A firm that rents out automation needs a six-axis collaborative robot arm, with a wrist camera, a calibration pointer and a hand-held teach pendant. Its customers are small factories that load machines or pack boxes for a few weeks at a time. Each unit is bolted down, taught by people new to robots, sent back and set up elsewhere, many times a year. It gets knocked in vans and doorways, and earns nothing while it is broken. Two people must be able to carry it, and a technician must be able to exchange any joint on site.

People work within its reach. It must stop when it touches someone, hold its load when power fails, and let a trapped person be freed by hand without power.

It runs from the firm's present control cabinets, which supply 48 V DC and a serial bus. Their doors have two hooks, 205 mm apart, for the pendant. Cost matters, but uptime earns more: this is a middle-priced product. 1,500 are needed a year.

The maker builds robots. It has machining, sheet metal, finishing, electronics and assembly, and buys castings, forgings, mouldings, extrusions, rubber and drive parts from the usual suppliers.

| Need | Target or limit |
|---|---|
| Payload and reach | 10 kg at 1300 mm |
| Speed, at least | first two axes 100°/s, others 150°/s |
| Travel each way, at least | elbow 150°, others 300° |
| Repeatability | ±0.15 mm |
| Mass, at most | arm 32 kg, pendant 2 kg |
| Stand | four M8 on Ø170, two 8 mm dowels on Ø132, foot within Ø210 |
| Tool face | ISO 9409-1-50-4-M6 |
| Tool supply | M8 eight-pin socket, 24 V, 0.5 A |
| Pointer tip | at least 140 mm ahead of the tool face |
| Average power | 350 W |
| Arm sealing | IP54 |
| Power failure | holds 1.25 times the heaviest load; tool drops 40 mm at most |
| Contact force | 150 N at most |
| Joint exchange | within 60 minutes |

The designer's answer:

## What 10 kg at 1300 mm asks of each axis

The payload alone puts 98 N × 1.3 m = 127 N m on the shoulder. With the arm's own mass I estimate the loads at rest below, with the tool face at 1300 mm, still to be measured. The motor column is motor torque × 101 × 0.65, for ratio and efficiency.

| Axes | Load, N m | Motor gives, N m | Reducer average / momentary, N m | Speed | Brake slips at, N m |
|---|---|---|---|---|---|
| Base, shoulder | 250 | 4.3 → 282 | 281 / 841 | 120°/s | 395–545 |
| Elbow | 109 | 1.8 → 118 | 140 / 369 | 180°/s | 165–230 |
| Three wrists | 18 | 0.5 → 33 | 51 / 143 | 180°/s | 60–85 |

On a level stand the base lifts nothing, but its output bearing takes the 250 N m as tilt. Over a 110 mm roller track that is a couple of 2.3 kN. The reducer's maker must confirm the bearing's rating.

## Three joint sizes and an offset elbow

| Choice | Taken | Alternative | Why it loses |
|---|---|---|---|
| Joint sizes | three | one size for all | motor and reducer weigh 4.4 kg in a large joint, 0.8 kg in a small one; large wrists would add 10.8 kg, more than the payload |
| Elbow | forearm beside the upper arm | both in one plane | flanges of 58 mm radius, 70 and 67 mm from the axis, meet after about 100° |
| Reducer | strain wave | planetary | one arc minute of play is 0.38 mm at 1300 mm |
| Brake | slipping star, caught by a pin | spring-applied disc | its coil must pull off the whole 445 N spring; the pin's coil works against 1 N |
| Coupling | keyhole flange, tightened from outside | screws from inside | each exchange would strip the joint's electronics |

The links add up to 612 + 572.3 + 115.7 = 1300 mm. The forearm lies 127.8 mm beside the upper arm, which leaves 31 mm between the tubes. The elbow could fold 168.9° before the first wrist came within 1 mm of the shoulder. That would crush a hand, so the controller ends the fold at 150°, where the two axes are 309 mm apart and 309 − 75 − 45 = 189 mm stay open. Turned inward, the last wrist reaches 115.7 mm further and leaves 73 mm, so the controller also holds it and the tool at least 100 mm off the shoulder and upper arm, which is room for a hand.

## Tubes and couplings

The upper tube is Ø108 with a 3 mm wall. Where it is bored for its end fitting the wall is 2.5 mm, and 250 N m gives 250,000 / 21,300 mm³ = 12 MPa. Stiffness therefore sets the diameter: 10 kg bends this tube enough to lower the tool by about 0.4 mm.

The weak place is the groove for the screw heads in the tube ends. I round its corners to R2 at the shoulder and R1.5 on both sides of the elbow. The estimate is 60 MPa against about 78 MPa for endless reversal, still to be tested.

Each large coupling has ten M6 at 8 N m, about 6.7 kN each. Friction holds 10 × 6.7 kN × 0.15 × 66 mm = 660 N m, more than the 545 N m at which the brake slips. Forced through a reducer of 65%, though, a hard stop can pass on 545 / 0.65 = 840 N m, so the coupling may slip first. The smaller couplings share this weakness; it is to be tested. Slipping back 7° would let the arm fall off, so each coupling needs a positive lock, set after the twist. That need is missed: the lock's size, and what keeps it in place, are to be worked out. The model below has neither this lock nor the push buttons for freeing by hand; both hold up its release, and so does the test that sets the speed cap.

## Wires, thrust and grease in a hollow joint

Wires outside the arm would snag in transit, so they run through each hollow shaft. A full turn each way twists them by 2,350°/m in base and shoulder and 3,380°/m in the wrists. I assume the fine strands bear 2,547 and 3,438°/m. Strain reliefs and tie posts keep the twist off the plugs.

When the load drives the reducer, its wave generator pulls the shaft outward, by an estimated 527 N in a large joint. That could flatten the 445 N brake spring, so a separate circlip passes the thrust to the rear bearing.

A pressed-in wall with a shaft seal keeps grease from the motor. A second seal closes the front of the shaft.

## Stopping the arm when power fails

A star with four arms sits between friction linings on the motor shaft. Without power a spring lifts a pin's head between the arms. From rest, an arm meets it within a quarter turn: 90° / 101 = 0.89° at the joint. Over levers of 1300, 688, 116 and 92 mm the drops add up to 34 mm. Three arms would give 46 mm.

The star then slips to spare the reducer, but a large joint has nothing in hand: up to 840 N m against the 841 it bears for a moment. So each brake's slip torque is checked at assembly, and a disc spring that leaves a margin is to be worked out. With the lid off, a finger on the solenoid's rod frees the joint.

## Position, touch and sealing

An 18-bit encoder on each output resolves 2π × 1300 / 262,144 = 0.03 mm at full reach. A second encoder reads the motor. Two processors compare both and sense contact without torque sensors.

At each turning gap a PTFE ring slides under a flush rubber band. The large ring's seam is 3.9 mm wide, since 460 mm of PTFE grows about 2.5 mm over 50 K. Foam gaskets seal the lids' rims; the lid screws still need sealing washers.

## Materials and processes at 1,500 arms a year

| Pieces | Material | Process and what it asks |
|---|---|---|
| Housings, elbow counterpart, foot | A356 | gravity die cast, then machined; draft; 3 mm ribs in the housings; can be heat treated |
| Arm tubes | 6063-T6 | extruded, bored at the ends |
| Tube ends | 6061-T6 | turned, keyholes milled |
| Output flanges | 7075-T6 | the same; cut by keyholes and twelve screw holes |
| Motor shafts | 42CrMo4 | turned, hardened under the seals, ground |
| Brake pins | 42CrMo4 | turned, hardened, ground |
| Brake stars, washers | spring steel | laser cut, flat |
| Rear plates | 6061-T6 | laser cut; fits bored and reamed |
| Wire guides | 5052-H32 | laser cut |
| Grease walls, wire tubes, hubs | 6061-T6 | turned |
| Lids | ABS | moulded, 2 mm wall |
| Wire bushes | acetal | moulded |
| Slide rings; gaskets | PTFE; foam | strip cut to length; die cut |
| Camera and pointer parts | 6061-T6; pointer stainless 303 | turned, milled |
| Pendant shells | PC-ABS | moulded, 2.5 mm wall |

Motors, reducers, bearings, seals, encoders, solenoids, camera, display and buttons are bought.

## Camera, pointer and pendant

The kit bolts to the tool face; the camera's USB cable runs outside the arm. The pointer's sleeve unscrews after calibration. The pendant has a 12.1-inch touch screen, a two-contact emergency stop, a hand-guiding button, a hand strap and two hangers, 205 mm apart like the cabinet's hooks.

## Assembly and exchange

Each joint is built from both ends and tested alone. At a coupling, pin and screws are started in the tapped face, the flange passes over their heads and turns 7°. A thin open spanner tightens them through a gap of 6, 4 or 2.8 mm. The lock still to be designed is set next, also from outside. Then the wires are drawn through the hollow shaft, get their plugs at that end and are plugged in, and bands and lids are fitted. An exchange reverses this at two couplings. Three kinds of spare joint cover the six axes.

## Check against the brief

| Target | Verdict |
|---|---|
| 10 kg at 1300 mm | not shown: the estimate passes only with the load close to the tool face. With the wrist turned for its longest reach the elbow takes 112 of 118 N m, and a load centre about 80 mm ahead of the face uses up the rest, so it needs a heat run, and a stronger elbow motor should that fail. The 0.7 kg camera kit counts toward the payload |
| Speed | 120°/s takes 2,020 of the large motor's 2,500 rpm unloaded, and 180°/s takes 3,030 of the elbow motor's 3,750; under full load to be tested |
| Travel | met at the elbow (150°), the base (360°) and the wrists (360°, but only with the tool and camera turned clear of the forearm). Missed at the shoulder: its joint turns 360°, but on a stand the elbow strikes the column or the floor on its way below the foot. Software alone prevents a collision; there are no hard stops, which are still to be worked out. The buyer must say whether a shoulder that stops short of the stand will do |
| Repeatability | to be tested |
| Mass | pendant met: 1.5 of 2 kg; arm, at 28.9 of 32 kg or 14.5 kg a carrier, to be weighed with its locks and push buttons; both estimates |
| Stand | met: four 8.5 mm holes on Ø170, two 8 mm dowel holes on Ø132, foot Ø190 of 210 |
| Tool face, supply | met: four M6 on Ø50, boss Ø63, recess Ø31.5; 24 V, 0.6 A for 0.5 |
| Pointer | met: 12 + 11 + 16 + 102 + 20 = 161 mm, for 140 |
| 350 W average | to be tested; lifting at full load and speed takes 250 × 2.09 / 0.65 = 800 W, so only in bursts |
| IP54 | to be tested on the arm; pendant and camera case have no seals |
| Holding | met by calculation: 165 / 112 = 1.5 times, for 1.25, at the elbow, the lowest, at friction 0.3; slip torque to be tested |
| Drop | missed from rest, by estimate: after the 34 mm by geometry the star slips. At the shoulder that fall gives up to 250 × 0.0155 = 3.9 J, or 3.9 / (395 − 250) = 0.027 rad, another 35 mm and 69 mm in all; a star with more arms, which shortens both, is to be worked out. The pin's delay, and the slip when the arm is moving, to be tested. Missed when lowering at full speed: 10 kg at 2.72 m/s carry 37 J, and even at 840 N m the brake slips 37 / (840 − 250) = 0.063 rad, or 82 mm. At 395 N m it slips 37 / (395 − 250) = 0.255 rad, or 332 mm, and the arm's own mass adds to both. The buyer must say whether 40 mm is meant from rest |
| Contact force | missed at full speed, since 150 N takes 250 mm to absorb the payload's 37 J alone; reducer friction blurs the sensing. With people in reach the controller caps the tool's speed, at a value to be tested, so full speed needs a scanner |
| Freeing by hand | missed as a quick release: a lid must first be unscrewed, or the brake forced. Each joint's lid needs a sealed, recessed push button over the solenoid's rod, whose reach, seal and guard against knocks are to be worked out; a helper must bear the arm while it is pressed |
| Joint exchange | to be tested |
| Middle price | not costed |
| Present cabinets | not shown: 48 V and the bus suit the arm, but it needs a chopper, contactors and a braking resistor there, and the pendant 12 V, video and USB; the firm must say whether its cabinets have them |
| Knocks in transit | to be tested, the 2 mm ABS lids first |

The wrists' wires have only 2% in hand on twist, so they go on a cycling rig first.

design.py (build123d, millimetres) builds the pieces and their assembly, and ends with product, the parts list, where each made piece names the folder of its shop programs. Its other words: bodies: what moves as one, the first standing still; joins: how the copies of a body hold; joints: a tree, each at 0 in the pose drawn; stops: copies that meet at the end of a range; couples: gears, screws, belts and cables; followers: pushed along until they touch; springs: their two ends; order: each copy with the way it comes from, and how far; show: about six seconds of the product at work; stands: false if it is held, hung or bolted down; mounted: what a wall, door or bench holds; part_of: the larger machine; yearly: how many are made in a year; spec: the ratings, loads, sizes and flows of such a product; drives: what moves each axis; tools: tool points with their payload; harnesses: wires and cables with their ends, holds and runs, cut to length. Part 1 of 4:

FILE: design.py
"""Six-axis collaborative arm, 10 kg at 1300 mm, with a wrist camera kit and its teach pendant."""

from collections import defaultdict
from math import acos, atan2, cos, degrees, radians, sin, sqrt, tan
from types import SimpleNamespace as Sizes

from build123d import *


# ---------------------------------------------------------------- sizes

UPPER_ARM, FOREARM, ELBOW_STEP = 612, 572.3, 127.8
FOOT_TURN = 30
POSE = {"base": 0, "shoulder": -62, "elbow": 89.5, "wrist 1": -117.5, "wrist 2": -90, "wrist 3": 22}  # the controller's angles
TRAVEL, RATIO = 360, 101

PITCH = {2: 0.4, 2.5: 0.45, 3: 0.5, 4: 0.7, 5: 0.8, 6: 1, 8: 1.25}
CLEAR = {2: 2.4, 2.5: 2.9, 3: 3.4, 4: 4.5, 5: 5.5, 6: 6.6}
CAP_HEAD = {2: (3.8, 1.5), 2.5: (4.5, 2), 3: (5.5, 2.5), 4: (7, 3), 5: (8.5, 4), 6: (10, 5), 8: (13, 6)}  # ISO 4762: head, key
BEARINGS = {6801: (12, 21, 5), 6803: (17, 26, 5), 6805: (25, 37, 7)}
BEARING_GRAMS = {6803: (2.5, 5), 6805: (7, 14)}  # inner ring, the rest
BEARING_FLANGE = (1, 1.1)  # of the F series: beyond the ring, thick
LEAD_IN, EDGE = 0.5, 0.3
DOWEL_GRIP, BEARING_GRIP, FLOAT, SLIP, PILOT_PLAY = 0.02, 0.01, 0.01, 0.05, 0.1  # on the diameter
BOND, CLOSE_BOND, LOCATE = 0.06, 0.04, 0.02  # play of seats that take retaining compound, and of those that locate

# Keyhole coupling: five screws on each side of a port (M6 at 8 N m, M4 at 3, M3 at 1.3), and a pin that ends the twist
COUPLING_SCREW = {3: (5.5, 2, 6, 0.5, 1), 4: (7, 2.8, 8, 0.8, 2), 6: (10, 4, 11, 1.6, 6.3)}  # ISO 10644: flats, head, washer, its thickness, grams
COUPLING_ANGLES = (30, 60, 90, 120, 150, 210, 240, 270, 300, 330)
PIN_ANGLE, TWIST = 180, 7
PIN_D, PIN_LENGTH, PIN_DEPTH = 3, 8, 5.5
PILOT_H, RECESS_DEPTH = 2, 3
RING_T, RING_ARC, RING_GAP, RING_SUNK = 0.8, 357, 0.15, 1
RING_PLAY = 0.05  # the greased slide ring bridges the screw gap, and runs on a land of the housing; its seam closes as it warms
BAND_T, BAND_GAP, BAND_BITE, BAND_STRETCH = 1, 0.1, 0.1, 0.1  # it lies flush, and presses with 6 kPa
COLLAR_BAND_T, COLLAR_LAP, COLLAR_T = 1.5, 1, 1.5  # at the tubes' ends nothing turns: a wider band covers the flange too

WALL, RIB, DRAFT, ROOM_DRAFT, STOCK = 3, 3, 2, 1.2, 1  # castings
NECK_UNDER, NECK_FLARE = 0.3, 0.7
LID_WALL, LID_GAP, LID_REBATE = 2, 0.8, 0.5
GASKET_T, GASKET_SHUT, GASKET_W = 3, 2, 3.2  # closed-cell EPDM foam, in the lid's rebate
LID_BEAD = ((1.5, 0), (1.45, 1.9), (1.15, 2.5), (0.7, 2.9), (0.2, 3.2), (-0.1, 3.6))  # beyond the barrel, above the rim
LID_POCKET, LID_BOSS, LID_FLOOR, LID_CORNER, LID_SCREW = 7, 10.2, 2.5, 0.5, 8

# Behind the motor, from the housing's floor toward the lid
POST_LOW, POST_BOARD, POST_STUD, POST_AF = 16, 8, 6, 5.5
PLATE_T, BOARD_T, GUIDE_T, GUIDE_ARM, GUIDE_EYE = 3.04, 1.6, 1.52, 5, 8
PLATE_TOP = POST_LOW + PLATE_T
BOARD_Z = PLATE_TOP + POST_BOARD
SUPPORT_Z = POST_LOW - BEARING_FLANGE[1]
PLATE_DOWEL, PLATE_DOWEL_LENGTH, PLATE_DOWEL_DEPTH = 4, 24, 5
STAR_Z, STAR_T, STAR_ARMS, STAR_ROOT, STAR_TIP, WASHER_T, SPACER_WALL = 3.6, 1.52, 4, 7, 3, 1.21, 2
STAR_PLAY, LINING_T = 0.3, 0.5
BEARING_CLIP_W, BEARING_CLIP_GAP, BEARING_CLIP_PLAY = 1.5, 2, 0.05  # the groove is cut to suit each lot of circlips
CONE_FITTED, PRELOAD_GAP, PRELOAD_T, SPRING_BITE = 0.4, 1, 0.3, 0.15
DISC_Z, DISC_H, DISC_T, MAGNET_H = 8.4, 3.8, 0.8, 6
DISC_HUB, DISC_SCREW, DISC_SCREW_Z, MAGNET_HUB, MAGNET_SCREW_Z, MAGNET_TURN = 3, 4, 1.7, 3, 4.5, 205
BRAKE_STEM, BRAKE_HEAD, BRAKE_HEAD_H, BRAKE_STROKE, BRAKE_LIFT, BRAKE_TIP = 5, 11, 2.8, 2.5, 0.2, 18.8
BRAKE_PLAY, BRAKE_ROOT, BRAKE_FLOOR, BRAKE_BUSH = 0.06, 0.5, 0.9, (7, 5)
SPRING_D, SPRING_WIRE, SPRING_COILS, SPRING_SEAT, SPRING_FITTED, SPRING_FREE = 2.8, 0.25, 12, 3, 7.8, 13  # 0.5 N with the pin up, 1 N with it down
HOLDER_D, HOLDER_H, HOLDER_SPIGOT, HOLDER_BORE, HOLDER_THREAD, HOLDER_ROOM = 12, 8, 7, 5.1, 3.8, (7.2, 5.2)
SOLENOID_D, SOLENOID_H, SOLENOID_NOSE, SOLENOID_NOSE_H, SOLENOID_PITCH, PLUNGER_D, PUSH_ROD = 13, 16, 8, 3, 0.75, 6, 2.5
SOLENOID_Z = PLATE_TOP + HOLDER_H
READER_ANGLE, READER_W, READER_L, READER_H, OPTIC_H, OPTIC_REACH = 270, 16, 10, 4, 3, 1.6
READER_HOLES, READER_PINS, READER_PIN = ((6, -5.5), (6, 5.5)), ((2.3, -5.5), (2.3, 5.5)), (2.5, 8)
SENSOR_WAY, BOARD_EDGE, BOARD_WAY = 11, 4, 12
TIE_D, TIE_H, TIE_SHANK, TIE_NECK, TIE_NECK_W, TIE_Z, TIE_BORE, TIE_SCREW, TIE_ROOM = 7, 16, 6, 4.8, 3, 13, 3.2, 20, 1  # the cable tie lies in the post's neck
# The large bridge's 9.6 W go through vias, pad and block to the housing, about 2.3 K/W; the smaller bridges' through a stud to the rear plate.
PAD_T, PAD_GAP = 2, 1.5
BLOCK_L, BLOCK_W, BLOCK_FEET, BLOCK_FOOT_T, BLOCK_UNDERCUT, BLOCK_ROOM = 34, 16, 34, 4, 20, 1
BLOCK_H, BLOCK_SCREWS = BOARD_Z - PAD_GAP, ((-5, -12.5), (-5, 12.5))
HEAT_STUD, HEAT_STUD_H, HEAT_SPIGOT = 14, POST_BOARD - PAD_GAP, 7
RELIEF_HOLE, RELIEF_FLATS, RELIEF_HEAD, RELIEF_HEAD_H, RELIEF_H, RELIEF_SLIT, RELIEF_GRIP = 8, 7.3, 11, 4.8, 12, 2, 2.3

# Between reducer and motor
GREASE_GAP, GREASE_WEB, GREASE_SKIRT, GREASE_GRIP, SEAL_W, SEAL_BITE = 0.8, 1.2, 1, 0.08, 4, 0.3
GEAR_SPIGOT, GEAR_RECESS = 2, 2.5  # the output flange centres in a ground recess ahead of the rigid ring's teeth
O_RING_DEPTH, O_RING_WIDTH = 0.75, 1.4  # of the groove, in cords
BUSH_WALL, BUSH_HEAD, BUSH_LENGTH, BUSH_GRIP, BUSH_BELL = 1, 1, 7, 0.1, 1.6
KEEPER_T, KEEPER_LAP, KEEPER_SCREW, KEEPER_RIM = 1.21, 1.5, 4, 7.5  # over the outer ring; screws and rim beyond it

# Shaft, brake and encoder parts come in two sets
ARM_SET = dict(
    kit="Arm", bearing=6805, tube_bearing=6803, shaft_seat=28, collar=32, seal_d=42, shaft_bore=20, tube_d=19.05, tube_bore=14,
    clip=(1.2, 23.9, 3), tab=1.4, star_ring=17.5, brake_r=28.5, magnet_d=39, way_r=40, guide_r=16,
    cone_d=40, cone_bore=25.4, front_seal=(24, 32, 4), tube_bond=5)
WRIST_SET = dict(
    kit="Wrist", bearing=6803, tube_bearing=6801, shaft_seat=20, collar=24, seal_d=32, shaft_bore=13.5, tube_d=12.7, tube_bore=10,
    clip=(1, 16.2, 2.3), tab=0.9, star_ring=12.5, brake_r=20.5, magnet_d=26, way_r=35, guide_r=13,
    cone_d=27, cone_bore=17.3, front_seal=(16, 22, 3), tube_bond=4.5)
KEY, KEY_LENGTH, KEY_DEPTH = 3, 10, 1.8  # DIN 6885 A
HUB_WEB, HUB_LIP, CAM_H = 12, 1.5, 14


def joint_size(**given):
    """A joint stands on its output face at z = 0, with its lid toward +z and its port toward +x."""
    s = Sizes(**given)
    s.journal, s.bearing_d, s.bearing_w = BEARINGS[s.bearing]
    s.tube_seat = BEARINGS[s.tube_bearing][0]
    s.step_r = s.r - RING_SUNK - RING_T
    s.front_z = s.gear_z + GEAR_SPIGOT - s.bearing_w
    s.seal_z = s.front_z - PRELOAD_GAP - s.front_seal[2]
    s.nose_z = s.seal_z + 0.5
    s.tube_z = s.seal_z - s.tube_bond
    s.cam_z = s.gear_z + GEAR_SPIGOT + 1
    s.seat_z = s.gear_z + s.gear_h
    s.stack_z = s.seat_z + GREASE_GAP + GREASE_WEB + 1 + s.winding
    s.hub_z = s.stack_z - 2 - HUB_LIP
    s.wall_z = s.stack_z + s.stack + s.winding + 1
    s.floor = s.wall_z + s.bearing_w + 1.5
    s.lead_r = (s.stator_d / 2 - s.stator_rim + s.stator_bore / 2) / 2
    s.reader_r = s.magnet_d / 2 + 0.3
    s.lining_z = (s.floor + STAR_Z - LINING_T, s.floor + STAR_Z + STAR_T)
    s.washer_z = (s.lining_z[0] - WASHER_T, s.lining_z[1] + LINING_T)
    s.cone_z = s.washer_z[0] - CONE_FITTED - s.cone.t
    s.clip_z = s.washer_z[1] + WASHER_T
    s.bearing_clip_z = s.wall_z + s.bearing_w
    s.spacer_z = s.bearing_clip_z + s.clip[0]
    s.star_r = s.brake_r - BRAKE_STEM / 2 - 0.5
    s.brake_hole = s.floor - s.wall_z - BRAKE_FLOOR
    s.magnet_z = SUPPORT_Z + BEARINGS[s.tube_bearing][2]
    s.shaft_end = s.floor + DISC_Z + DISC_H - DISC_T
    s.key_z = (s.cam_z + CAM_H / 2, s.hub_z + HUB_WEB / 2)
    s.guide_z = BOARD_Z + BOARD_T + s.guide_post
    s.guide_top = s.floor + s.guide_z + GUIDE_T
    return s


# The reducers are the high-torque hat units 32, 25 and 17: 281, 140 and 51 N m on average, 433, 204 and 70 at starts, 841, 369 and 143 for a moment.
# rated is the lesser of that average and the motor's torque through the reducer at 65 %; peak is the controller's limit.
# The motors give 0.225, 0.15 and 0.125 N m an ampere: at full speed they make 39, 39 and 32 V between lines, of the bus's 48.
# The stars slip between dry linings (friction 0.3 to 0.4): at the joint 395 to 545, 165 to 230 and 60 to 85 N m, against loads of 250, 109 and 18.
# Forced through a reducer of 65 % that is 840, 355 and 135 N m at most. Each spacer is ground to its stack.
# At each start the motor leans on the pin with 1.3 times the heaviest load, and a star that slips keeps the arm from starting.
LARGE = joint_size(
    name="Large", r=75, port_z=89.3, port_x=86.7, crotch=3, lip=4.3, flange=5, mouth=11, land=0.8,
    rim_z=141.5, slant=18, top=180.5, fall=8, vault=1, crown=(18, 8, 8), lean=3, posts=(0, 72, 144, 216, 288), post_r=64,
    bolt=6, bolt_length=16, bolt_r=66, keyhole=12.2, pilot_r=59, hub_r=53.5, groove_root=2, channel=(-20, 18),
    gear=32, gear_d=142, gear_z=12, gear_h=42, race_h=26, spline_d=110, gear_grams=(1130, 290, 1390, 290, 12),
    gear_bolt=5, gear_bolt_length=35, gear_bolt_r=66, out_count=12, out_r=48.75, out_length=16, out_seat=4,
    stator_d=115, stator_bore=87, stator_rim=2.8, stack=25, winding=6.5, rotor_bore=72, slots=24,
    motor="4.3 N m at 19 A, 48 V, 2500 rpm unloaded", motor_grams=(549, 370, 367), rated=281, peak=330, speed=120,
    cone=Sizes(t=0.8, free=1.8, newtons=445, grams=4.7), gear_pilot=83, o_ring=(85, 1.5), tie_at=-30, wires_at=-25,
    dowels=(36, 190), lead_notch=(-35, -55, 16), guide_post=16, lid_posts=(18, 15, 15, 15, 15), cord=3.3,
    plate_r=57, brake_at=108, lead_at=238, lead_way=10, bridge=(-38, 7), sink=(-38, 8), amps=19, gauge=12, loop=61,
    bulk_at=((-53, 26), (-40, 26), (-27, 31), (-33, 45), (-4, 57)),
    sockets=dict(J1=(44, -24, 90), J2=(28, 24, 0), J3=(45, -11, 90), J4=(33, 11, 0), J5=(-35, -11.5, 180), J6=(-15, 47, 0), J7=(-2, -21, 0), J8=(-2, -29, 0),
                 J9=(-17, -50, 0)),
    **ARM_SET)
MEDIUM = joint_size(
    name="Medium", r=58, port_z=67, port_x=70, crotch=1.2, lip=3.4, flange=4, mouth=8, land=0.7,
    rim_z=105, slant=20, top=136, fall=10, vault=2.5, crown=(17, 11, 5.5), lean=2.5, posts=(45, 135, 225, 315), post_r=48,
    bolt=4, bolt_length=12, bolt_r=51, keyhole=8.6, pilot_r=45, hub_r=42, groove_root=1.5, channel=(0, 16),
    gear=25, gear_d=110, gear_z=9.5, gear_h=33, race_h=22, spline_d=85, gear_grams=(560, 130, 620, 130, 6),
    gear_bolt=4, gear_bolt_length=30, gear_bolt_r=51, out_count=12, out_r=38, out_length=16, out_seat=2.5,
    stator_d=94, stator_bore=70, stator_rim=2.4, stack=13, winding=5.5, rotor_bore=57, slots=18,
    motor="1.8 N m at 12 A, 48 V, 3750 rpm unloaded", motor_grams=(200, 205, 147), rated=118, peak=150, speed=180,
    cone=Sizes(t=0.6, free=1.5, newtons=185, grams=3.5), gear_pilot=65, o_ring=(67, 1), tie_at=13, wires_at=6,
    dowels=(160, 340), lead_notch=(-23.5, -43.5, 12), guide_post=8, lid_posts=(8, 0, 0, 8), cord=2.5,
    plate_r=42, brake_at=112, lead_at=243, lead_way=8, bridge=(-29, 5), sink=(-31, 7), amps=12, gauge=16, loop=50,
    bulk_at=((-38, 23), (40, 20), (40, -20)),
    sockets=dict(J1=(33, 6, 90), J2=(8, 31, 90), J3=(34, -6, 90), J4=(4, 19, 0), J5=(-24, -11.5, 180), J6=(-16, 43, 0), J7=(0, -21, 0), J8=(0, -29, 0)),
    **ARM_SET)
SMALL = joint_size(
    name="Small", r=45, port_z=61.7, port_x=54, crotch=4, lip=2.5, flange=3, mouth=5.8, land=0.6,
    rim_z=89.5, slant=22, top=117, fall=4, vault=4, crown=(13, 10, 5), lean=1.8, posts=(60, 180, 300), post_r=35.5,
    bolt=3, bolt_length=10, bolt_r=39, keyhole=6.8, pilot_r=34, hub_r=31.8, groove_root=0, channel=(0, 14),
    gear=17, gear_d=80, gear_z=8, gear_h=28, race_h=18, spline_d=60, gear_grams=(230, 65, 245, 60, 2),
    gear_bolt=3, gear_bolt_length=25, gear_bolt_r=37, out_count=12, out_r=27, out_length=12, out_seat=2,
    stator_d=60, stator_bore=43, stator_rim=1.8, stack=10, winding=4.5, rotor_bore=33, slots=18,
    motor="0.5 N m at 4 A, 48 V, 4500 rpm unloaded", motor_grams=(68, 70, 54), rated=32, peak=56, speed=180,
    cone=Sizes(t=0.4, free=1.1, newtons=100, grams=1.1), gear_pilot=44.5, o_ring=(46, 1), tie_at=-15, wires_at=-5.5,
    dowels=(155, 330), lead_notch=(-14, -20.5, 8), guide_post=8, lid_posts=(8, 0, 8), cord=2.1,
    plate_r=31, brake_at=120, lead_at=236, lead_way=7, bridge=(-19.5, 1.5), sink=(-23, 2), amps=4, gauge=20, loop=50,
    bulk_at=((26, -18),),
    sockets=dict(J1=(23, 6, 90), J2=(4.5, 27, 0), J3=(24, -5, 90), J4=(2.5, 15.5, 0), J5=(-19.5, -10, 90), J6=(-7, 32.5, 0), J7=(0, -17.5, 0), J8=(0, -25, 0),
                 J9=(-25, 17, 90)),
    **WRIST_SET)

# The elbow's unpowered counterpart takes the medium lid on four long standoffs.
COUNTER_DROP, COUNTER_POST, COUNTER_BORE = 2 * MEDIUM.port_z - ELBOW_STEP, 95, 80
COUNTER = Sizes(**vars(MEDIUM) | dict(
    port_z=MEDIUM.port_z - COUNTER_DROP, port_x=67, mouth=0, rim_z=MEDIUM.rim_z - COUNTER_DROP,
    floor=MEDIUM.guide_top - COUNTER_DROP - COUNTER_POST))

# Every joint is built, wired and rated for a full turn each way. In the arm the controller ends the elbow's fold while a hand still has room between first wrist and shoulder.
ELBOW_FOLD = 150

UPPER_TUBE = Sizes(d=107.95, wall=3, span=UPPER_ARM - LARGE.port_x - MEDIUM.port_x, ends=(20, 13), pin_at=0)
FORE_TUBE = Sizes(d=85, wall=2.5, span=FOREARM - COUNTER.port_x - SMALL.port_x, ends=(16, 10.5), pin_at=180)
SPIGOT, SPIGOT_WALL, SPIGOT_GLUE, SPIGOT_SKIM = 30, 3, 0.1, 0.5  # each tube end is bored, this much a side
ROOT_BLEND = 4
CROSS_PIN, CROSS_PIN_LENGTH, CROSS_PIN_AT = 4, 6, 8  # clocks a flange in its tube while the glue sets

FOOT_H, FOOT_D, FOOT_PCD, FOOT_HOLE, LUG_H, LUG_SPOT = 38, 190, 170, 8.5, 15, (17, 1)
ANCHOR_LENGTH, ANCHOR_WASHER = 30, 1.6
FOOT_FLOOR, FOOT_DOWEL, FOOT_DOWEL_R, FOOT_DOWEL_DEPTH = 5, 8, 66, 9
INLET_ANGLE, INLET_Z, INLET_THREAD, INLET_PITCH, INLET_FACE, INLET_FLAT, INLET_DEPTH = 105, 17, 16, 1.5, 73.5, 24, 19
EARTH_AT, FOOT_BOSS, BOSS_THREAD, CLIP_R = (-25, -25), 14, 9, 33
EARTH_WASHER = 0.5
# P-clips take the wires' twist off the sockets in the foot and the tool flange
FOOT_CLIP = Sizes(d=3.2, w=10, t=1.2, hole=4.4, screw=9.5, end=14.5, washer=0.8)
TOOL_CLIP = Sizes(d=2, w=6, t=0.8, hole=3.2, screw=6.5, end=10, washer=0.5)

# Tool face to ISO 9409-1-50-4-M6
TOOL_H, TOOL_BOSS, TOOL_RECESS, TOOL_RECESS_DEPTH, TOOL_PCD, TOOL_DOWEL = 30.5, 63, 31.5, 6.2, 50, 6
TOOL_BARREL, TOOL_SHOULDER, TOOL_SHOULDER_R, POCKET_CORNER = 18, 24, 41.5, 3.5
TOOL_SEAM, TOOL_SEAM_W = 7, 0.5
TOOL_THREAD, TOOL_BOARD_THREAD, ADAPTER_THREAD, BRACKET_THREAD, CASE_THREAD = 8.5, 5.5, 8.2, 9.1, 6  # depths
TOOL_FLAT, TOOL_POCKET, TOOL_POCKET_Z, TOOL_SOCKET_Z, TOOL_SOCKET, TOOL_SOCKET_PITCH = 39, 29, 9, 15.5, 8, 0.5
TOOL_ROOM, TOOL_LEDGE, TOOL_WELL, TOOL_WELL_Z = 64, 15, 49, 16.5
TOOL_PAD, TOOL_PAD_FREE = 6, 10  # the board lies on three pads, where it has no copper
TOOL_BAY, TOOL_BAY_Z = (22, 19, 14), 20.5  # room behind the socket: centre, length, width
TOOL_BOARD_D, TOOL_BOARD_HOLES = 62, ((0, 27.5), (-27.5, 0), (0, -27.5))
TOOL_CLIP_AT, TOOL_NUT_ROOM = (-10, 0), (34, 20.5)  # a clip on the board grips the wires, square to the axis

TOOL_SOCKETS = ((-17, -16.5, 180), (7, 0, 90))  # from the wrist, and to the tool
TOOL_PINS = {"AI0": "white", "AI1": "brown", "DI1": "green", "DI0": "yellow", "+24V": "grey", "DO1": "pink", "DO0": "blue", "GND": "red"}

ADAPTER_D, ADAPTER_H, ADAPTER_SEAT = 75, 12, 5
ADAPTER_PIN, STUD_LENGTH = 24, 16  # the dowel runs on into the bracket, and the hub's stud into the adapter
BRACKET_D, BRACKET_H, BRACKET_SEAT, TONGUE = 68, 11, 5, 34
BRACKET_HOLES = ((0, 28), (-28, 0), (0, -28))
DOME_D, DOME_H, DOME_TOP, DOME_STUD = 46, 16, 22, 12
DOME_SCREW_R, DOME_THREAD, DOME_HOLE, DOME_TAP = 13, 7.5, 13.5, 11.5  # three screws draw the hub onto the bracket
SLEEVE_D, SLEEVE_H, SLEEVE_NOSE, SLEEVE_NOSE_H, SLEEVE_AF = 18, 102, 15, 10, 16
SLEEVE_THREAD, SLEEVE_PITCH, SLEEVE_IN, SLEEVE_RELIEF = 14, 1, 10, (12.5, 2)  # the sleeve screws into the hub, against its shoulder
POINTER_D, POINTER_OUT, POINTER_CONE, POINTER_PLAY = 9.5, 20, 9, 0.07
POINTER_H, POINTER_NECK = DOME_HOLE + SLEEVE_H + POINTER_OUT, (8.5, 5)  # it stands on the hub's floor, and the thumb screw enters its neck
THUMB_Z, THUMB_ANGLE = 8, -40
CAMERA_AT, CAMERA_TILT = (104, 0, 55), 20
CASE, CASE_DEPTH, CASE_BACK, CASE_ROOM, CASE_SEAM = (109, 33), 31, 4, (92, 26), 0.7
FRONT_T, FRONT_ROOM, WINDOW, FRONT_SCREWS, FRONT_SINK = 9, 6, (87, 16), (98, 14), (4.2, 2)
CAMERA, CAMERA_SCREWS, CASE_SCREWS, USB_X, USB_WAY = (90, 25), 45, ((-9, 8), (9, 8)), 34, (14, 8)
CASE_SINK = 9  # for ISO 10642 M4
LENSES, LIGHT_SENSOR = ((-36, 9), (-14, 14), (18, 9), (36, 9)), (-2, 3)

PENDANT = ((0, 0, 15), (294, 0, 15), (325, 118, 150), (325, 239, 25), (0, 239, 15))  # corners and their radii
SCREEN, SCREEN_AT, SCREEN_CORNER = (246, 186), (149, 119), 1
POWER_AT, STOP_AT, BUTTON_HOLE = (300, 189), (300, 132), 22.3  # IEC 60947-5-1 panel holes
BEZEL_T, BEZEL_IN, SHELL_WALL, FRAME_H, FRAME_EDGE = 1.52, 1.5, 2.5, 10, 1
SHELL_CORNER = SHELL_WALL / 2  # inside corners
BACK_H, FREE_AT, LINK_AT, LINK_HOLE, NICHE = 38, (262, 150), (245, 45, -33), 16.5, (34, 29)  # the socket lies in a niche of the lower edge
PALM_AT, PALM, STRAP, STRAP_T, STRAP_SCREWS, STRAP_WASHER = (135, 105), (110, 100, 12), (30, 140), 2, 120, 0.5  # a hand goes under the strap
HOOKS_AT, HOOK_POCKET = ((60, 200), (265, 200)), (36, 34, 14)  # for the two hooks of the cabinet's door
HANGER, HANGER_T, HANGER_UP, HANGER_SCREWS = (62, 14), 1.52, 10, 52
PENDANT_FEET, PENDANT_FOOT = ((15, 29), (283, 29), (309, 205), (15, 210)), (12, 6)
SHELL_SCREWS = ((15, 15), (149, 15), (282, 15), (307, 221), (149, 224), (15, 224))
DISPLAY, DISPLAY_T, DISPLAY_EARS = (258, 198), 9, (180, 210)

UP, DOWN = (Align.CENTER, Align.CENTER, Align.MIN), (Align.CENTER, Align.CENTER, Align.MAX)
FLIP = Rot(180, 0, 0)


# ---------------------------------------------------------------- features


def spin(angle):
    return Rot(0, 0, angle)


def lift(z):
    return Pos(0, 0, z)


def polar(r, angle, z=0):
    return (r * cos(radians(angle)), r * sin(radians(angle)), z)


def circle_of(r, count, z=0, start=0):
    return [polar(r, start + 360 * k / count, z) for k in range(count)]


def posts(s, z=0):
    return [polar(s.post_r, angle, z) for angle in s.posts]


def port(s):
    """The port's face: z points out of it, x toward the lid."""
    return Location(Plane((s.port_x, 0, s.port_z), (0, 0, 1), (1, 0, 0)))


def rim(s):
    """The slanted face under the lid."""
    return lift(s.rim_z) * Rot(0, -s.slant, 0)


def broken(corners):
    """A half section of (r, z) corners; a third number is a chamfer on that corner."""
    points = []
    for k, corner in enumerate(corners):
        here = Vector(corner[:2])
        if len(corner) == 2:
            points.append(here)
        else:
            points += [here + (Vector(corners[n % len(corners)][:2]) - here).normalized() * corner[2] for n in (k - 1, k + 1)]
    return [(p.X, p.Y) for p in points]


def turned(corners, mode=Mode.ADD):
    with BuildSketch(Plane.XZ) as section:
        Polygon(*broken(corners), align=None)
    revolve(section.sketch, Axis.Z, mode=mode)


def turned_with_arc(corners, arc):
    """The arc takes the place of the side that starts where it does."""
    points = broken(corners)
    first = min(range(len(points)), key=lambda k: (Vector(points[k]) - arc @ 0).length)
    with BuildSketch(Plane.XZ) as section:
        with BuildLine():
            Polyline(*points[first + 1:], *points[:first + 1])
            add(arc)
        make_face()
    revolve(section.sketch, Axis.Z)


def round_piece(corners):
    with BuildPart() as piece:
        turned(corners)
    return piece.part


def annulus(bore, d, low, high):
    return [(bore / 2, low), (d / 2, low), (d / 2, high), (bore / 2, high)]


def drilled(d, depth):
    Cylinder(d / 2, depth, align=DOWN, mode=Mode.SUBTRACT)


def tapped(d, depth):
    drilled(d, depth)
    drilled(d - PITCH[d], depth + 3 * PITCH[d])


def coupling_thread(s):
    return s.bolt_length - s.flange + 2


def gear_thread(s):
    return s.gear_bolt_length - s.race_h + 2


def coupling_face(s, face):
    """Recess, ten threads and pin hole for a keyhole flange."""
    with Locations(face):
        drilled(2 * s.pilot_r, RECESS_DEPTH)
        Cone(s.pilot_r, s.pilot_r + LEAD_IN, LEAD_IN, align=DOWN, mode=Mode.SUBTRACT)
        with Locations([polar(s.bolt_r, angle) for angle in COUPLING_ANGLES]):
            tapped(s.bolt, coupling_thread(s))
        with Locations(polar(s.bolt_r, PIN_ANGLE)):
            drilled(PIN_D - DOWEL_GRIP, PIN_DEPTH + 1)


def keyholes(s):
    with BuildSketch() as slots:
        for angle, width in [(a, CLEAR[s.bolt]) for a in COUPLING_ANGLES] + [(PIN_ANGLE, PIN_D + 0.1)]:
            SlotArc(Edge.make_circle(s.bolt_r, start_angle=angle, end_angle=angle + TWIST), width)
        with Locations([polar(s.bolt_r, angle + TWIST) for angle in COUPLING_ANGLES]):
            Circle(s.keyhole / 2)
    extrude(slots.sketch, s.flange, dir=(0, 0, 1), mode=Mode.SUBTRACT)


# ---------------------------------------------------------------- housings and lids


def neck(s):
    """The port, which flares into the barrel: tightly in the crotch, broadly along the flanks."""
    r, face = s.r - NECK_UNDER, s.port_x + 2

    def hoop(u, inside=False):
        points = []
        for angle in range(0, 360, 10):
            along, y, _ = polar(r, angle)
            root = sqrt((s.r - NECK_UNDER / 2) ** 2 - y**2)
            flare = along / r * (s.crotch + NECK_FLARE * y**2 / r)
            x, z = root + (face - root) * (1 - u) ** 2, s.port_z + along + flare * u**2
            points.append((-5, y / 2, z) if inside else (x, y, z))
        return Wire(Edge.make_spline(points, periodic=True, parameters=list(range(len(points) + 1))))

    hoops, root = [hoop(k / 5) for k in range(6)], hoop(1, inside=True)
    skin = Shell.make_loft(hoops).faces() + Shell.make_loft([hoops[-1], root], ruled=True).faces()
    return Solid(Shell(Face.sew_faces([*skin, Face(hoops[0]), Face(root)])[0])).fix()


def tee(s, stock=0):
    with BuildPart() as body:
        with Locations(lift(-10) * spin(180)):
            Cylinder(s.r, s.top + 20, align=UP)
        add(neck(s))
        for face in (port(s), rim(s), lift(s.mouth) * FLIP):
            with Locations(face * lift(stock)):
                Box(400, 400, 100, align=UP, mode=Mode.SUBTRACT)
    return body.part


def lid_room(s):
    high = s.rim_z + s.r * tan(radians(s.slant)) + 5
    low_r = s.r - WALL - (high - s.floor) * tan(radians(ROOM_DRAFT))
    return [(0, s.floor), (low_r - 1.5, s.floor), (low_r - 1.5, s.floor + STOCK), (low_r, s.floor + STOCK + 1.5), (s.r - WALL, high), (0, high)]


def gear_room(s):
    """Seats of the reducer, the stator and the rear bearing"""
    gear, stator, coils = s.gear_d / 2, (s.stator_d + BOND) / 2, s.stator_d / 2 - s.stator_rim + 1
    bearing, shoulder = (s.bearing_d - BEARING_GRIP) / 2, s.wall_z + s.bearing_w
    return [(0, s.mouth), (gear + LEAD_IN, s.mouth), (gear, s.mouth + LEAD_IN), (gear, s.seat_z), (stator, s.seat_z, LEAD_IN),
            (stator, s.stack_z + s.stack), (coils, s.stack_z + s.stack), (coils, s.wall_z), (bearing, s.wall_z, LEAD_IN),
            (bearing, shoulder), (bearing - 1.5, shoulder), (bearing - 1.5, s.floor + 1), (0, s.floor + 1)]


def port_room(s):
    """The ribbed pocket in the port, and the channel that leads the wires under the lid"""
    face, slope = Plane(port(s)), tan(radians(DRAFT))
    end, width = Vector(s.floor + 7 - s.port_z, -s.channel[0]), s.channel[1]
    with BuildPart() as room:
        with Locations(port(s) * lift(2)):
            Cone(s.pilot_r - 1 - s.port_x * slope, s.pilot_r - 1, s.port_x, align=DOWN)
        with Locations(spin(180)):
            Cylinder(s.r, s.top, align=UP, mode=Mode.SUBTRACT)
        for angle in COUPLING_ANGLES[:5]:
            with BuildSketch(face.offset(-RECESS_DEPTH - 1)):
                Rectangle(2 * s.r, RIB, rotation=angle)
            extrude(amount=-s.r / 2, taper=-DRAFT, mode=Mode.SUBTRACT)
        with BuildSketch(face.offset(-RECESS_DEPTH - 1)):
            SlotCenterPoint(end / 2, end, width + 4 * RIB)
        extrude(amount=-s.r / 2, taper=-DRAFT, mode=Mode.SUBTRACT)
        with BuildSketch(face):
            SlotCenterPoint(end * (0.8 if s.channel[0] else 0.5), end, width)
        extrude(amount=s.stator_d / 2 + 3.5 - s.port_x, taper=DRAFT)
        if s.channel[0]:  # shallower where it passes a standoff's thread
            with BuildSketch(face):
                SlotCenterPoint(end * 0.35, (0, 0), width - 1)
            extrude(amount=s.post_r + 4 - s.port_x, taper=DRAFT)
    return room.part


def ring_land(s):
    land, shoulder, edge = s.step_r - RING_PLAY, s.mouth + s.land, EDGE + 0.1
    return [(land, s.mouth), (s.r + 7, s.mouth), (s.r + 7, shoulder + edge), (s.r - EDGE + edge, shoulder + edge), (s.r - EDGE, shoulder), (land, shoulder)]


def port_edge(s):
    """What the chamfer takes off round the port's face."""
    r = s.r - NECK_UNDER
    return port(s) * round_piece([(r - 2 * EDGE, EDGE), (r + 1, -1 - EDGE), (r + 1, EDGE)])


def plate_dowels(s, z=0):
    return [polar(s.post_r, angle, z) for angle in s.dowels]


def keeper_screws(s, z=0):
    return circle_of(s.bearing_d / 2 + KEEPER_SCREW, 3, z, 55)


def block_screws(z=0):
    return [(LARGE.sink[0] + x, LARGE.sink[1] + y, z) for x, y in BLOCK_SCREWS]


def housing(s):
    with BuildPart() as body:
        add(tee(s))
        add(port_room(s), mode=Mode.SUBTRACT)
        turned(lid_room(s), Mode.SUBTRACT)
        turned(gear_room(s), Mode.SUBTRACT)
        turned(ring_land(s), Mode.SUBTRACT)
        add(port_edge(s), mode=Mode.SUBTRACT)
        coupling_face(s, port(s))
        with Locations([Pos(p) * FLIP for p in circle_of(s.gear_bolt_r, 12, s.seat_z, 15)]):
            tapped(s.gear_bolt, gear_thread(s))
        with Locations(posts(s, s.floor)):
            tapped(3, POST_STUD + 1)
        with Locations(polar(s.lead_r, s.lead_at, s.floor)):
            drilled(s.lead_way, s.floor - s.wall_z)
        with Locations(polar(s.brake_r, s.brake_at, s.floor)):
            drilled(BRAKE_BUSH[0] - DOWEL_GRIP, BRAKE_BUSH[1])
            drilled(BRAKE_BUSH[0] - 0.2, s.brake_hole)
        with Locations(plate_dowels(s, s.floor)):
            drilled(PLATE_DOWEL - DOWEL_GRIP, PLATE_DOWEL_DEPTH)
        with Locations(keeper_screws(s, s.floor)):
            drilled(3, s.floor - s.wall_z)
        if s is LARGE:
            with Locations(block_screws(s.floor)):
                drilled(4, s.floor - s.wall_z)
    return body.part


def counterpart_port():
    with BuildPart() as room:
        with Locations(port(COUNTER) * lift(2)):
            Cone(COUNTER_BORE / 2 - 40 * tan(radians(DRAFT)), COUNTER_BORE / 2, 40, align=DOWN)
    return room.part


def make_elbow_counterpart():
    s = COUNTER
    with BuildPart() as body:
        add(tee(s))
        add([counterpart_port(), port_edge(s)], mode=Mode.SUBTRACT)
        turned(lid_room(s), Mode.SUBTRACT)
        Cylinder(COUNTER_BORE / 2, s.floor, align=UP, mode=Mode.SUBTRACT)
        coupling_face(s, port(s))
        coupling_face(s, FLIP)
        with Locations(posts(s, s.floor)):
            tapped(3, POST_STUD + 1)
    return body.part


def oval(far, near):
    """A lid's section: round from above, tilted between its far side and its port side."""
    across = near - far
    plane = Plane((far + near) / 2, across, across.cross(Vector(0, 1, 0)))
    return Wire(Edge.make_ellipse(across.length / 2, across.X / 2 - 0.001, plane))


def lid_dome(s, wall=0):
    """Bead, skirt, a shoulder that is roundest on the far side, and a vaulted top."""
    slope, base = tan(radians(s.slant)), s.rim_z + LID_GAP / cos(radians(s.slant))
    far, near, rise = s.crown
    span = 2 * s.r - far - near
    far_end, near_end = atan2(span, 4 * s.vault + s.fall), atan2(span * rise, (4 * s.vault - s.fall) * near)

    def shoulder(share):
        a, b = (radians(5) * (1 - share) + end * share for end in (far_end, near_end))
        return (Vector(far + s.lean - s.r - (far - wall) * cos(a), 0, s.top - s.fall - far + (far - wall) * sin(a)),
                Vector(s.r - 0.4 - near + (near - wall) * cos(b), 0, s.top - rise + (rise - wall) * sin(b)))

    left, right = shoulder(1)
    middle, half = (left + right) / 2, (right - left) / 2
    vault = [oval(*(middle + side * u * half + (0, 0, s.vault * (1 - u**2)) for side in (-1, 1))) for u in (1, 0.75, 0.5, 0.25, 0.05)]
    skirt = [oval(*(Vector(side * (s.r + out), 0, base + up + side * (s.r + out) * slope) for side in (-1, 1))) for out, up in ([(0.4 - wall, -1)] if wall else LID_BEAD)]
    with BuildPart() as dome:
        add(Solid.make_loft([*skirt, oval(*shoulder(0))], ruled=True))
        add(Solid.make_loft([oval(*shoulder(k / 5)) for k in range(6)]))
        add(Solid.make_loft(vault))
    return dome.part


def lid_seats(s, up=0):
    """Where the lid falls away it sits on the wire guide itself, elsewhere on a further standoff."""
    return [polar(s.post_r, angle, s.guide_top + length + up) for angle, length in zip(s.posts, s.lid_posts)]


def lid_wells(s, up, width, open_side):
    with BuildPart() as well:
        with BuildSketch():
            if open_side:
                SlotCenterPoint((width, 0), (0, 0), width)
            else:
                Circle(width / 2)
        extrude(amount=s.r / 3, taper=-DRAFT)
        fillet(well.edges().group_by(Axis.Z)[0], LID_CORNER)
    return [Pos(at) * spin(angle) * well.part for angle, at in zip(s.posts, lid_seats(s, up))]


def lid_outside(s):
    with BuildPart() as body:
        add(lid_dome(s))
        add(lid_wells(s, LID_FLOOR, LID_POCKET, s is not SMALL), mode=Mode.SUBTRACT)
    return body.part


def lid_inside(s):
    with BuildPart() as room:
        Cylinder(s.r + LID_REBATE, s.top, align=UP)
        split(bisect_by=Plane(rim(s)))
        split(bisect_by=Plane(rim(s)).offset(GASKET_SHUT), keep=Keep.BOTTOM)
        fillet(room.faces().filter_by(GeomType.PLANE).sort_by(Axis.Z)[-1].edges(), LID_CORNER)
        add(lid_dome(s, LID_WALL))
        add(lid_wells(s, 0, LID_BOSS, True), mode=Mode.SUBTRACT)
        with Locations(lid_seats(s, -1)):
            Cylinder(CLEAR[3] / 2, LID_FLOOR + 1, align=UP)
    return room.part


def lid(s):
    with BuildPart() as cover:
        add(lid_outside(s))
        add(lid_inside(s), mode=Mode.SUBTRACT)
    return cover.part


def gasket(s):
    with BuildPart() as seal:
        with BuildSketch():
            for r, mode in ((s.r, Mode.ADD), (s.r - GASKET_W, Mode.SUBTRACT)):
                Ellipse(r / cos(radians(s.slant)), r, mode=mode)
        extrude(amount=GASKET_T)
    return seal.part


# ---------------------------------------------------------------- flanges, seals and tubes


def keyhole_rim(s, sunk=0):
    """Pilot, bright lip and the step under the slide ring."""
    pilot = s.pilot_r - PILOT_PLAY / 2
    return [(pilot, -PILOT_H, LEAD_IN), (pilot, 0), (s.r - sunk, 0, EDGE), (s.r - sunk, s.lip), (s.step_r, s.lip), (s.step_r, s.flange), (s.hub_r, s.flange)]


def flange_section(s):
    """The shaft's front bearing floats in it, on a wave washer. A lip seal below that keeps the grease out of the hollow shaft; a boss holds the wire tube."""
    bearing, seal, tube, spigot = (s.bearing_d + FLOAT) / 2, s.front_seal[1] / 2, s.tube_seat / 2, (s.gear_pilot - LOCATE) / 2
    top, ledge, boss = s.front_z + s.bearing_w, s.front_z - PRELOAD_GAP, seal + WALL
    return [(tube, s.tube_z, EDGE), (boss, s.tube_z, LEAD_IN), (boss, -PILOT_H), *keyhole_rim(s), (s.hub_r, s.gear_z, EDGE), (spigot, s.gear_z), (spigot, top, EDGE),
            (bearing, top, EDGE), (bearing, ledge), (seal, ledge, EDGE), (seal, s.seal_z), (tube, s.seal_z, 0.2)]


def output_flange(s):
    with BuildPart() as flange:
        turned(flange_section(s))
        keyholes(s)
        with Locations(circle_of(s.out_r, s.out_count, s.gear_z)):
            drilled(CLEAR[s.gear_bolt], s.gear_z)
        with Locations(circle_of(s.out_r, s.out_count, s.out_seat)):
            drilled(CAP_HEAD[s.gear_bolt][0] + 0.5, s.out_seat + PILOT_H)
    return flange.part


def seal_width(s):
    return s.mouth + s.land - s.lip - RING_GAP


def slide_ring(s):
    """A strip that is laid round the screw gap"""
    with BuildPart() as ring:
        with BuildSketch(Plane.XZ):
            Polygon(*annulus(2 * s.step_r, 2 * (s.step_r + RING_T), 0, seal_width(s)), align=None)
        revolve(axis=Axis.Z, revolution_arc=RING_ARC)
    return ring.part


def collar_z(s):
    return s.mouth + s.land + COLLAR_LAP


def band_size(s, collar):
    """Where it starts, its width and its thickness."""
    if collar:
        return 0, collar_z(s) - BAND_GAP, COLLAR_BAND_T
    return s.lip, s.mouth + s.land - s.lip - BAND_GAP, BAND_T


def band(s, collar=False):
    """Drawn as it sits: its free bore is smaller by the stretch. It presses the slide ring onto both lands."""
    inner, (_, wide, thick) = s.r - RING_SUNK - BAND_BITE, band_size(s, collar)
    return round_piece([(inner, 0), (inner + thick, 0, EDGE), (inner + thick, wide, EDGE), (inner, wide)])


def tube_seat(tube):
    return tube.d / 2 - tube.wall + SPIGOT_SKIM


def tube_length(tube):
    return tube.span - sum(tube.ends)


def cross_pin(tube, z):
    """On the tube's skin, looking out."""
    return spin(tube.pin_at) * Pos(tube.d / 2, 0, z) * Rot(0, 90, 0)


def cross_pins(tube):
    return [cross_pin(tube, z) for z in (CROSS_PIN_AT, tube_length(tube) - CROSS_PIN_AT)]


def root_blend(tube):
    r, top = tube.d / 2, tube.ends[0] - LEAD_IN
    return [(r + ROOT_BLEND, top - ROOT_BLEND), (r, top)]


def tube_end_section(s, tube, end):
    """A keyhole flange, the groove for the screw heads, a shoulder that sweeps in to the tube, and a spigot."""
    high, spigot, land = tube.ends[end], tube_seat(tube) - SPIGOT_GLUE, s.mouth + s.land
    bore = min(s.hub_r - 5, spigot - SPIGOT_WALL)
    mouth = spigot - SPIGOT_WALL if spigot - SPIGOT_WALL > bore + 1 else bore
    sweep = root_blend(tube) if end == 0 else []
    step = [(mouth, high + 3), (bore, high + 3, EDGE)] if mouth > bore else []
    collar = [(s.r - RING_SUNK, land), (s.r - RING_SUNK, collar_z(s)), (s.r, collar_z(s), EDGE), (s.r, collar_z(s) + COLLAR_T, LEAD_IN)]
    return [(bore, -PILOT_H, LEAD_IN), *keyhole_rim(s, RING_SUNK), (s.hub_r, s.mouth), (s.step_r, s.mouth), (s.step_r, land), *collar, *sweep,
            (tube.d / 2, high), (spigot, high), (spigot, high + SPIGOT, 1), (mouth, high + SPIGOT, LEAD_IN), *step]


def tube_end(s, tube, end):
    section, blend = tube_end_section(s, tube, end), RadiusArc(*root_blend(tube), ROOT_BLEND)
    with BuildPart() as fitting:
        if end == 0:
            turned_with_arc(section, blend)
        else:
            turned(section)
        if s.groove_root:  # the arm's bending passes through the groove's two corners, and reverses
            fillet(fitting.edges().filter_by(GeomType.CIRCLE).filter_by(lambda edge: abs(edge.radius - s.hub_r) < 0.01), s.groove_root)
        keyholes(s)
        with Locations(cross_pin(tube, tube.ends[end] + CROSS_PIN_AT)):
            drilled(CROSS_PIN - DOWEL_GRIP, CROSS_PIN_LENGTH)
    return fitting.part


def arm_tube_section(tube):
    r, seat, length, depth = tube.d / 2, tube_seat(tube), tube_length(tube), SPIGOT + 1
    return [(seat, 0, LEAD_IN), (r, 0), (r, length), (seat, length, LEAD_IN), (seat, length - depth), (r - tube.wall, length - depth), (r - tube.wall, depth), (seat, depth)]


def arm_tube(tube):
    with BuildPart() as pipe:
        turned(arm_tube_section(tube))
        with Locations(cross_pins(tube)):
            drilled(CROSS_PIN - DOWEL_GRIP, CROSS_PIN_LENGTH)
    return pipe.part


# ---------------------------------------------------------------- inside a joint


def clip_groove(s, z, play):
    """For a circlip at z, which bears on the rear flank."""
    journal, root, low, high = s.journal / 2, s.clip[1] / 2, z - play, z + s.clip[0]
    return [(journal, low), (root, low), (root, high), (journal, high)]


def shaft_section(s):
    journal, seat, hub, bore = s.journal / 2, s.shaft_seat / 2, (s.shaft_seat - CLOSE_BOND) / 2, s.shaft_bore / 2
    front, cam, end = s.front_z + s.bearing_w, s.cam_z + CAM_H, s.shaft_end
    nose = s.front_seal[0] / 2
    return [(bore, s.nose_z), (nose, s.nose_z, LEAD_IN), (nose, s.front_z), (journal, s.front_z, EDGE), (journal, front),
            (seat, front, LEAD_IN), (seat, cam), (s.collar / 2, cam, 0.8),
            (s.collar / 2, s.hub_z, EDGE), (hub, s.hub_z), (hub, s.wall_z, LEAD_IN), (journal, s.wall_z),
            *clip_groove(s, s.bearing_clip_z, BEARING_CLIP_PLAY), *clip_groove(s, s.clip_z, 0.1), (journal, end, EDGE), (bore, end)]


def key_seat(s, k=0):
    """The wave generator's, or with k = 1 the rotor hub's."""
    return Location(Plane((s.shaft_seat / 2 - KEY_DEPTH, 0, s.key_z[k]), (0, 0, 1), (1, 0, 0)))


def tab_way(s):
    """Middle and length of the groove for the brake washers' tabs and the code disc's set screw, which is open at the shaft's end."""
    low, high = s.washer_z[0] - KEY / 2, s.shaft_end + KEY
    return (low + high) / 2, high - low


def motor_shaft(s):
    with BuildPart() as shaft:
        turned(shaft_section(s))
        with BuildSketch(Plane(key_seat(s)), Plane(key_seat(s, 1))):
            SlotOverall(KEY_LENGTH, KEY)
        extrude(amount=KEY, mode=Mode.SUBTRACT)
        middle, length = tab_way(s)
        with BuildSketch(Plane((s.journal / 2 - s.tab, 0, middle), (0, 0, 1), (1, 0, 0))):
            SlotOverall(length, KEY)
        extrude(amount=KEY, mode=Mode.SUBTRACT)
    return shaft.part

def hub_section(s):
    bore, seat, high = s.shaft_seat / 2, (s.rotor_bore - BOND) / 2, HUB_LIP + s.stack + 4
    return [(bore, 0, LEAD_IN), (seat + 1.5, 0, EDGE), (seat + 1.5, HUB_LIP), (seat, HUB_LIP), (seat, high, LEAD_IN),
            (seat - 3, high, EDGE), (seat - 3, HUB_WEB), (bore, HUB_WEB, EDGE)]


def keyway_top(s):
    return s.shaft_seat / 2 - KEY_DEPTH + KEY + 0.2


def rotor_hub(s):
    with BuildPart() as hub:
        turned(hub_section(s))
        Box(keyway_top(s), KEY, HUB_WEB, align=(Align.MIN, Align.CENTER, Align.MIN), mode=Mode.SUBTRACT)
    return hub.part


def grease_wall_section(s):
    """Shuts the reducer's grease in. Its skirt is pressed into the stator's seat until it meets the stator; its hub holds the shaft seal."""
    r, seal, bore = (s.stator_d + BOND + GREASE_GRIP) / 2, s.seal_d / 2, s.collar / 2 + 1.5
    front = s.seat_z + GREASE_GAP
    back, nose = front + GREASE_WEB, front - SEAL_W
    return [(seal, nose, EDGE), (seal + 2, nose, EDGE), (seal + 2, front), (r, front, EDGE), (r, s.stack_z, EDGE), (r - GREASE_SKIRT, s.stack_z),
            (r - GREASE_SKIRT, back), (bore, back), (bore, front), (seal, front)]


def bearing_keeper(s):
    """Holds the rear bearing's outer ring against its shoulder, whichever way the wave generator pushes."""
    with BuildPart() as keeper:
        with BuildSketch():
            Circle(s.bearing_d / 2 + KEEPER_RIM)
            Circle(s.bearing_d / 2 - KEEPER_LAP, mode=Mode.SUBTRACT)
            with Locations(keeper_screws(s)):
                Circle(CLEAR[3] / 2, mode=Mode.SUBTRACT)
        extrude(amount=KEEPER_T)
    return keeper.part


def spacer_section(s):
    """It lies on the rear bearing's circlip, and the brake's disc spring stands on it."""
    return annulus(s.journal + 0.1, s.journal + 2 * SPACER_WALL, 0, s.cone_z - s.spacer_z)


def wire_tube_section(s):
    """Its rear shoulder stands clear of the bearing, which the rear plate places."""
    seat, front, bore, body = s.tube_seat / 2, (s.tube_seat - CLOSE_BOND) / 2, s.tube_bore / 2, s.tube_d / 2
    shoulder, end = s.floor + SUPPORT_Z - 0.5, s.floor + s.magnet_z + MAGNET_H
    return [(bore, s.tube_z, EDGE), (front, s.tube_z, EDGE), (front, s.seal_z), (body, s.seal_z),
            (body, shoulder), (seat, shoulder), (seat, end, EDGE), (bore, end, EDGE)]


def wire_bush(s):
    """The wires turn and bend over its bell mouth where they leave the tube."""
    shank, bore = (s.tube_bore + BUSH_GRIP) / 2, s.tube_bore / 2 - BUSH_WALL
    head = bore + 2 * BUSH_WALL
    with BuildPart() as bush:
        turned([(bore, -BUSH_HEAD), (head, -BUSH_HEAD), (head, 0), (shank, 0), (shank, BUSH_LENGTH, EDGE), (bore + BUSH_LENGTH * tan(radians(DRAFT)), BUSH_LENGTH)])
        fillet(bush.edges().group_by(Axis.Z)[0].sort_by(SortBy.RADIUS)[0], BUSH_BELL)
    return bush.part


def brake_star(s):
    """As light as it can be, because the pin stops it dead before it slips."""
    with BuildPart() as star:
        with BuildSketch() as outline:
            root = s.star_ring - 1
            with PolarLocations(0, STAR_ARMS, 45):
                Polygon((root, -STAR_ROOT / 2), (s.star_r, -STAR_TIP / 2), (s.star_r, STAR_TIP / 2), (root, STAR_ROOT / 2), align=None)
            Circle(s.star_ring)
            fillet([v for v in outline.vertices() if Vector(v).length > s.star_r], 0.5)
            fillet([v for v in outline.vertices() if abs(Vector(v).length - s.star_ring) < 0.01 and abs(v.Y) > 0.01], 2)
            Circle((s.journal + STAR_PLAY) / 2, mode=Mode.SUBTRACT)
        extrude(amount=STAR_T)
    return star.part


def brake_washer(s):
    with BuildPart() as washer:
        with BuildSketch():
            Circle(s.cone_d / 2 + 0.25)
            Circle(s.journal / 2 + 0.1, mode=Mode.SUBTRACT)
            with Locations((s.journal / 2 - s.tab + 0.15, 0)):
                Rectangle(2, KEY - 0.25, align=(Align.MIN, Align.CENTER))
        extrude(amount=WASHER_T)
    return washer.part


def brake_pin_section(s):
    """It runs in a bush below its head and in the solenoid's holder above; its spring lies in its tail."""
    stem, head, seat = (BRAKE_STEM - BRAKE_PLAY) / 2, BRAKE_HEAD / 2, SPRING_SEAT / 2
    tail, spring = BRAKE_LIFT - s.brake_hole, SPRING_FITTED - s.brake_hole - BRAKE_LIFT
    return [(0, spring), (seat, spring), (seat, tail), (stem, tail, EDGE), (stem, 0), (head, 0, EDGE), (head, BRAKE_HEAD_H, EDGE), (stem, BRAKE_HEAD_H),
            (stem, BRAKE_TIP, EDGE), (0, BRAKE_TIP)]


def brake_pin(s):
    with BuildPart() as pin:
        turned(brake_pin_section(s))
        at_head = pin.edges().filter_by(GeomType.CIRCLE).filter_by_position(Axis.Z, -0.1, BRAKE_HEAD_H + 0.1)
        fillet([edge for edge in at_head if SPRING_SEAT < 2 * edge.radius - 0.1 < BRAKE_STEM], BRAKE_ROOT)
    return pin.part


def holder_section():
    bore, spigot, room, floor = HOLDER_BORE / 2, HOLDER_SPIGOT / 2 + DOWEL_GRIP, HOLDER_ROOM[0] / 2, HOLDER_H - HOLDER_ROOM[1]
    return [(bore, -PLATE_T), (spigot, -PLATE_T, EDGE), (spigot, 0), (HOLDER_D / 2, 0, EDGE), (HOLDER_D / 2, HOLDER_H, EDGE), (SOLENOID_NOSE / 2, HOLDER_H),
            (SOLENOID_NOSE / 2, HOLDER_H - HOLDER_THREAD), (room, HOLDER_H - HOLDER_THREAD), (room, floor), (bore, floor)]


def make_solenoid_holder():
    return round_piece(holder_section())


def make_brake_spring():
    return round_piece(annulus(SPRING_D - 2 * SPRING_WIRE, SPRING_D, 0, SPRING_FITTED))


def reader_place(s):
    return spin(READER_ANGLE) * Pos(s.reader_r, 0)


def reader_holes(s, holes=READER_HOLES, z=0):
    return [tuple((reader_place(s) * Pos(*p, z)).position) for p in holes]


def spokes(s, angles, width):
    for angle in angles:
        with Locations(spin(angle) * Pos(s.post_r / 2, 0)):
            SlotCenterToCenter(s.post_r, width)


def wire_post(s):
    """Beside the notch where the wires from the port rise past plate and board, so that their plugs pass."""
    return polar(s.post_r, s.tie_at)[:2]


def tie_post_section():
    bore, r, shank, neck, low, high = TIE_BORE / 2, TIE_D / 2, TIE_SHANK / 2, TIE_NECK / 2, TIE_Z - TIE_NECK_W / 2, TIE_Z + TIE_NECK_W / 2
    return [(bore, 0), (shank, 0), (shank, low), (neck, low), (neck, high), (r, high), (r, TIE_H), (bore, TIE_H)]


def make_tie_post():
    return round_piece(tie_post_section())


def block_profile():
    half = [(BLOCK_FEET / 2, 0), (BLOCK_FEET / 2, BLOCK_FOOT_T), (BLOCK_W / 2, BLOCK_FOOT_T), (BLOCK_W / 2, BLOCK_H)]
    return broken([(*corner, LEAD_IN) for corner in half + [(-y, z) for y, z in half[::-1]]])


def make_heat_block():
    """It stands on the housing's floor under all six switches. Its inner end is undercut for the brake star and the encoders."""
    with BuildPart() as block:
        with BuildSketch(Plane.YZ):
            Polygon(*block_profile(), align=None)
        extrude(amount=BLOCK_L / 2, both=True)
        split(bisect_by=Plane(Pos(BLOCK_L / 2, 0, BLOCK_H) * Rot(0, 90 + BLOCK_UNDERCUT, 0)), keep=Keep.BOTTOM)
        with Locations(*BLOCK_SCREWS):
            Hole(CLEAR[4] / 2)
    return block.part


def heat_stud_section():
    spigot, r = HEAT_SPIGOT / 2 + DOWEL_GRIP, HEAT_STUD / 2
    return [(0, -PLATE_T), (spigot, -PLATE_T, EDGE), (spigot, 0), (r, 0, EDGE), (r, HEAT_STUD_H), (0, HEAT_STUD_H)]


def make_heat_stud():
    return round_piece(heat_stud_section())


def rear_plate_outline(s):
    with BuildSketch() as outline:
        Circle(s.plate_r)
        spokes(s, (*s.posts, *s.dowels), 9)
        spokes(s, [s.tie_at], TIE_D)
        if s is LARGE:  # a notch for the heat block
            with Locations((s.sink[0] + BLOCK_L / 2 + BLOCK_ROOM, s.sink[1])):
                RectangleRounded(s.r, BLOCK_W + 2 * BLOCK_ROOM, BLOCK_ROOM, align=(Align.MAX, Align.CENTER), mode=Mode.SUBTRACT)
        with Locations(posts(s)):
            Circle(CLEAR[3] / 2, mode=Mode.SUBTRACT)
        for angle, r, width in ((s.lead_at, s.lead_r, s.lead_way + 2), (READER_ANGLE, s.way_r - 3, SENSOR_WAY)):
            with Locations(spin(angle) * Pos(r + 6, 0)):
                SlotCenterToCenter(12, width, mode=Mode.SUBTRACT)
    return outline.sketch


def rear_plate(s):
    """Carries the tube's bearing, the solenoid and both readers, and takes the board's heat except in the large joints. Two dowels locate it on the housing."""
    with BuildPart() as plate:
        extrude(rear_plate_outline(s), PLATE_T)
        seat = (BEARINGS[s.tube_bearing][1] + LOCATE) / 2
        Hole(seat)
        Cone(seat + EDGE, seat, EDGE, align=UP, mode=Mode.SUBTRACT)
        with Locations(polar(s.brake_r, s.brake_at)):
            Hole(HOLDER_SPIGOT / 2)
        if s is not LARGE:
            with Locations(s.sink):
                Hole(HEAT_SPIGOT / 2)
        with Locations(plate_dowels(s)):
            Hole((PLATE_DOWEL + LOCATE) / 2)
        with Locations(reader_holes(s, READER_PINS)):
            Hole((READER_PIN[0] - DOWEL_GRIP) / 2)
        with Locations(wire_post(s)):
            Hole(1.5)
        with Locations(reader_holes(s)):
            Hole(CLEAR[2] / 2)
    return plate.part


def relief_turn(s):
    return s.posts[0] + 180 / len(s.posts)


def wire_guide(s):
    with BuildPart() as guide:
        with BuildSketch():
            Circle(s.guide_r)
            spokes(s, s.posts, GUIDE_ARM)
            with Locations(posts(s)):
                Circle(GUIDE_EYE / 2)
                Circle(CLEAR[3] / 2, mode=Mode.SUBTRACT)
            with BuildSketch(mode=Mode.SUBTRACT):  # the flats keep the strain relief from turning; the wires slip in by the slit
                Circle(RELIEF_HOLE / 2)
                Rectangle(RELIEF_HOLE, RELIEF_FLATS, relief_turn(s), mode=Mode.INTERSECT)
                Rectangle(s.guide_r + 1, RELIEF_SLIT, relief_turn(s), align=(Align.MIN, Align.CENTER))
            for angle in s.posts:  # slits let the middle give with the wires
                half = 180 / len(s.posts) - 22
                SlotArc(Edge.make_circle(s.guide_r - 3.5, start_angle=angle - half, end_angle=angle + half), 2, mode=Mode.SUBTRACT)
        extrude(amount=GUIDE_T)
    return guide.part
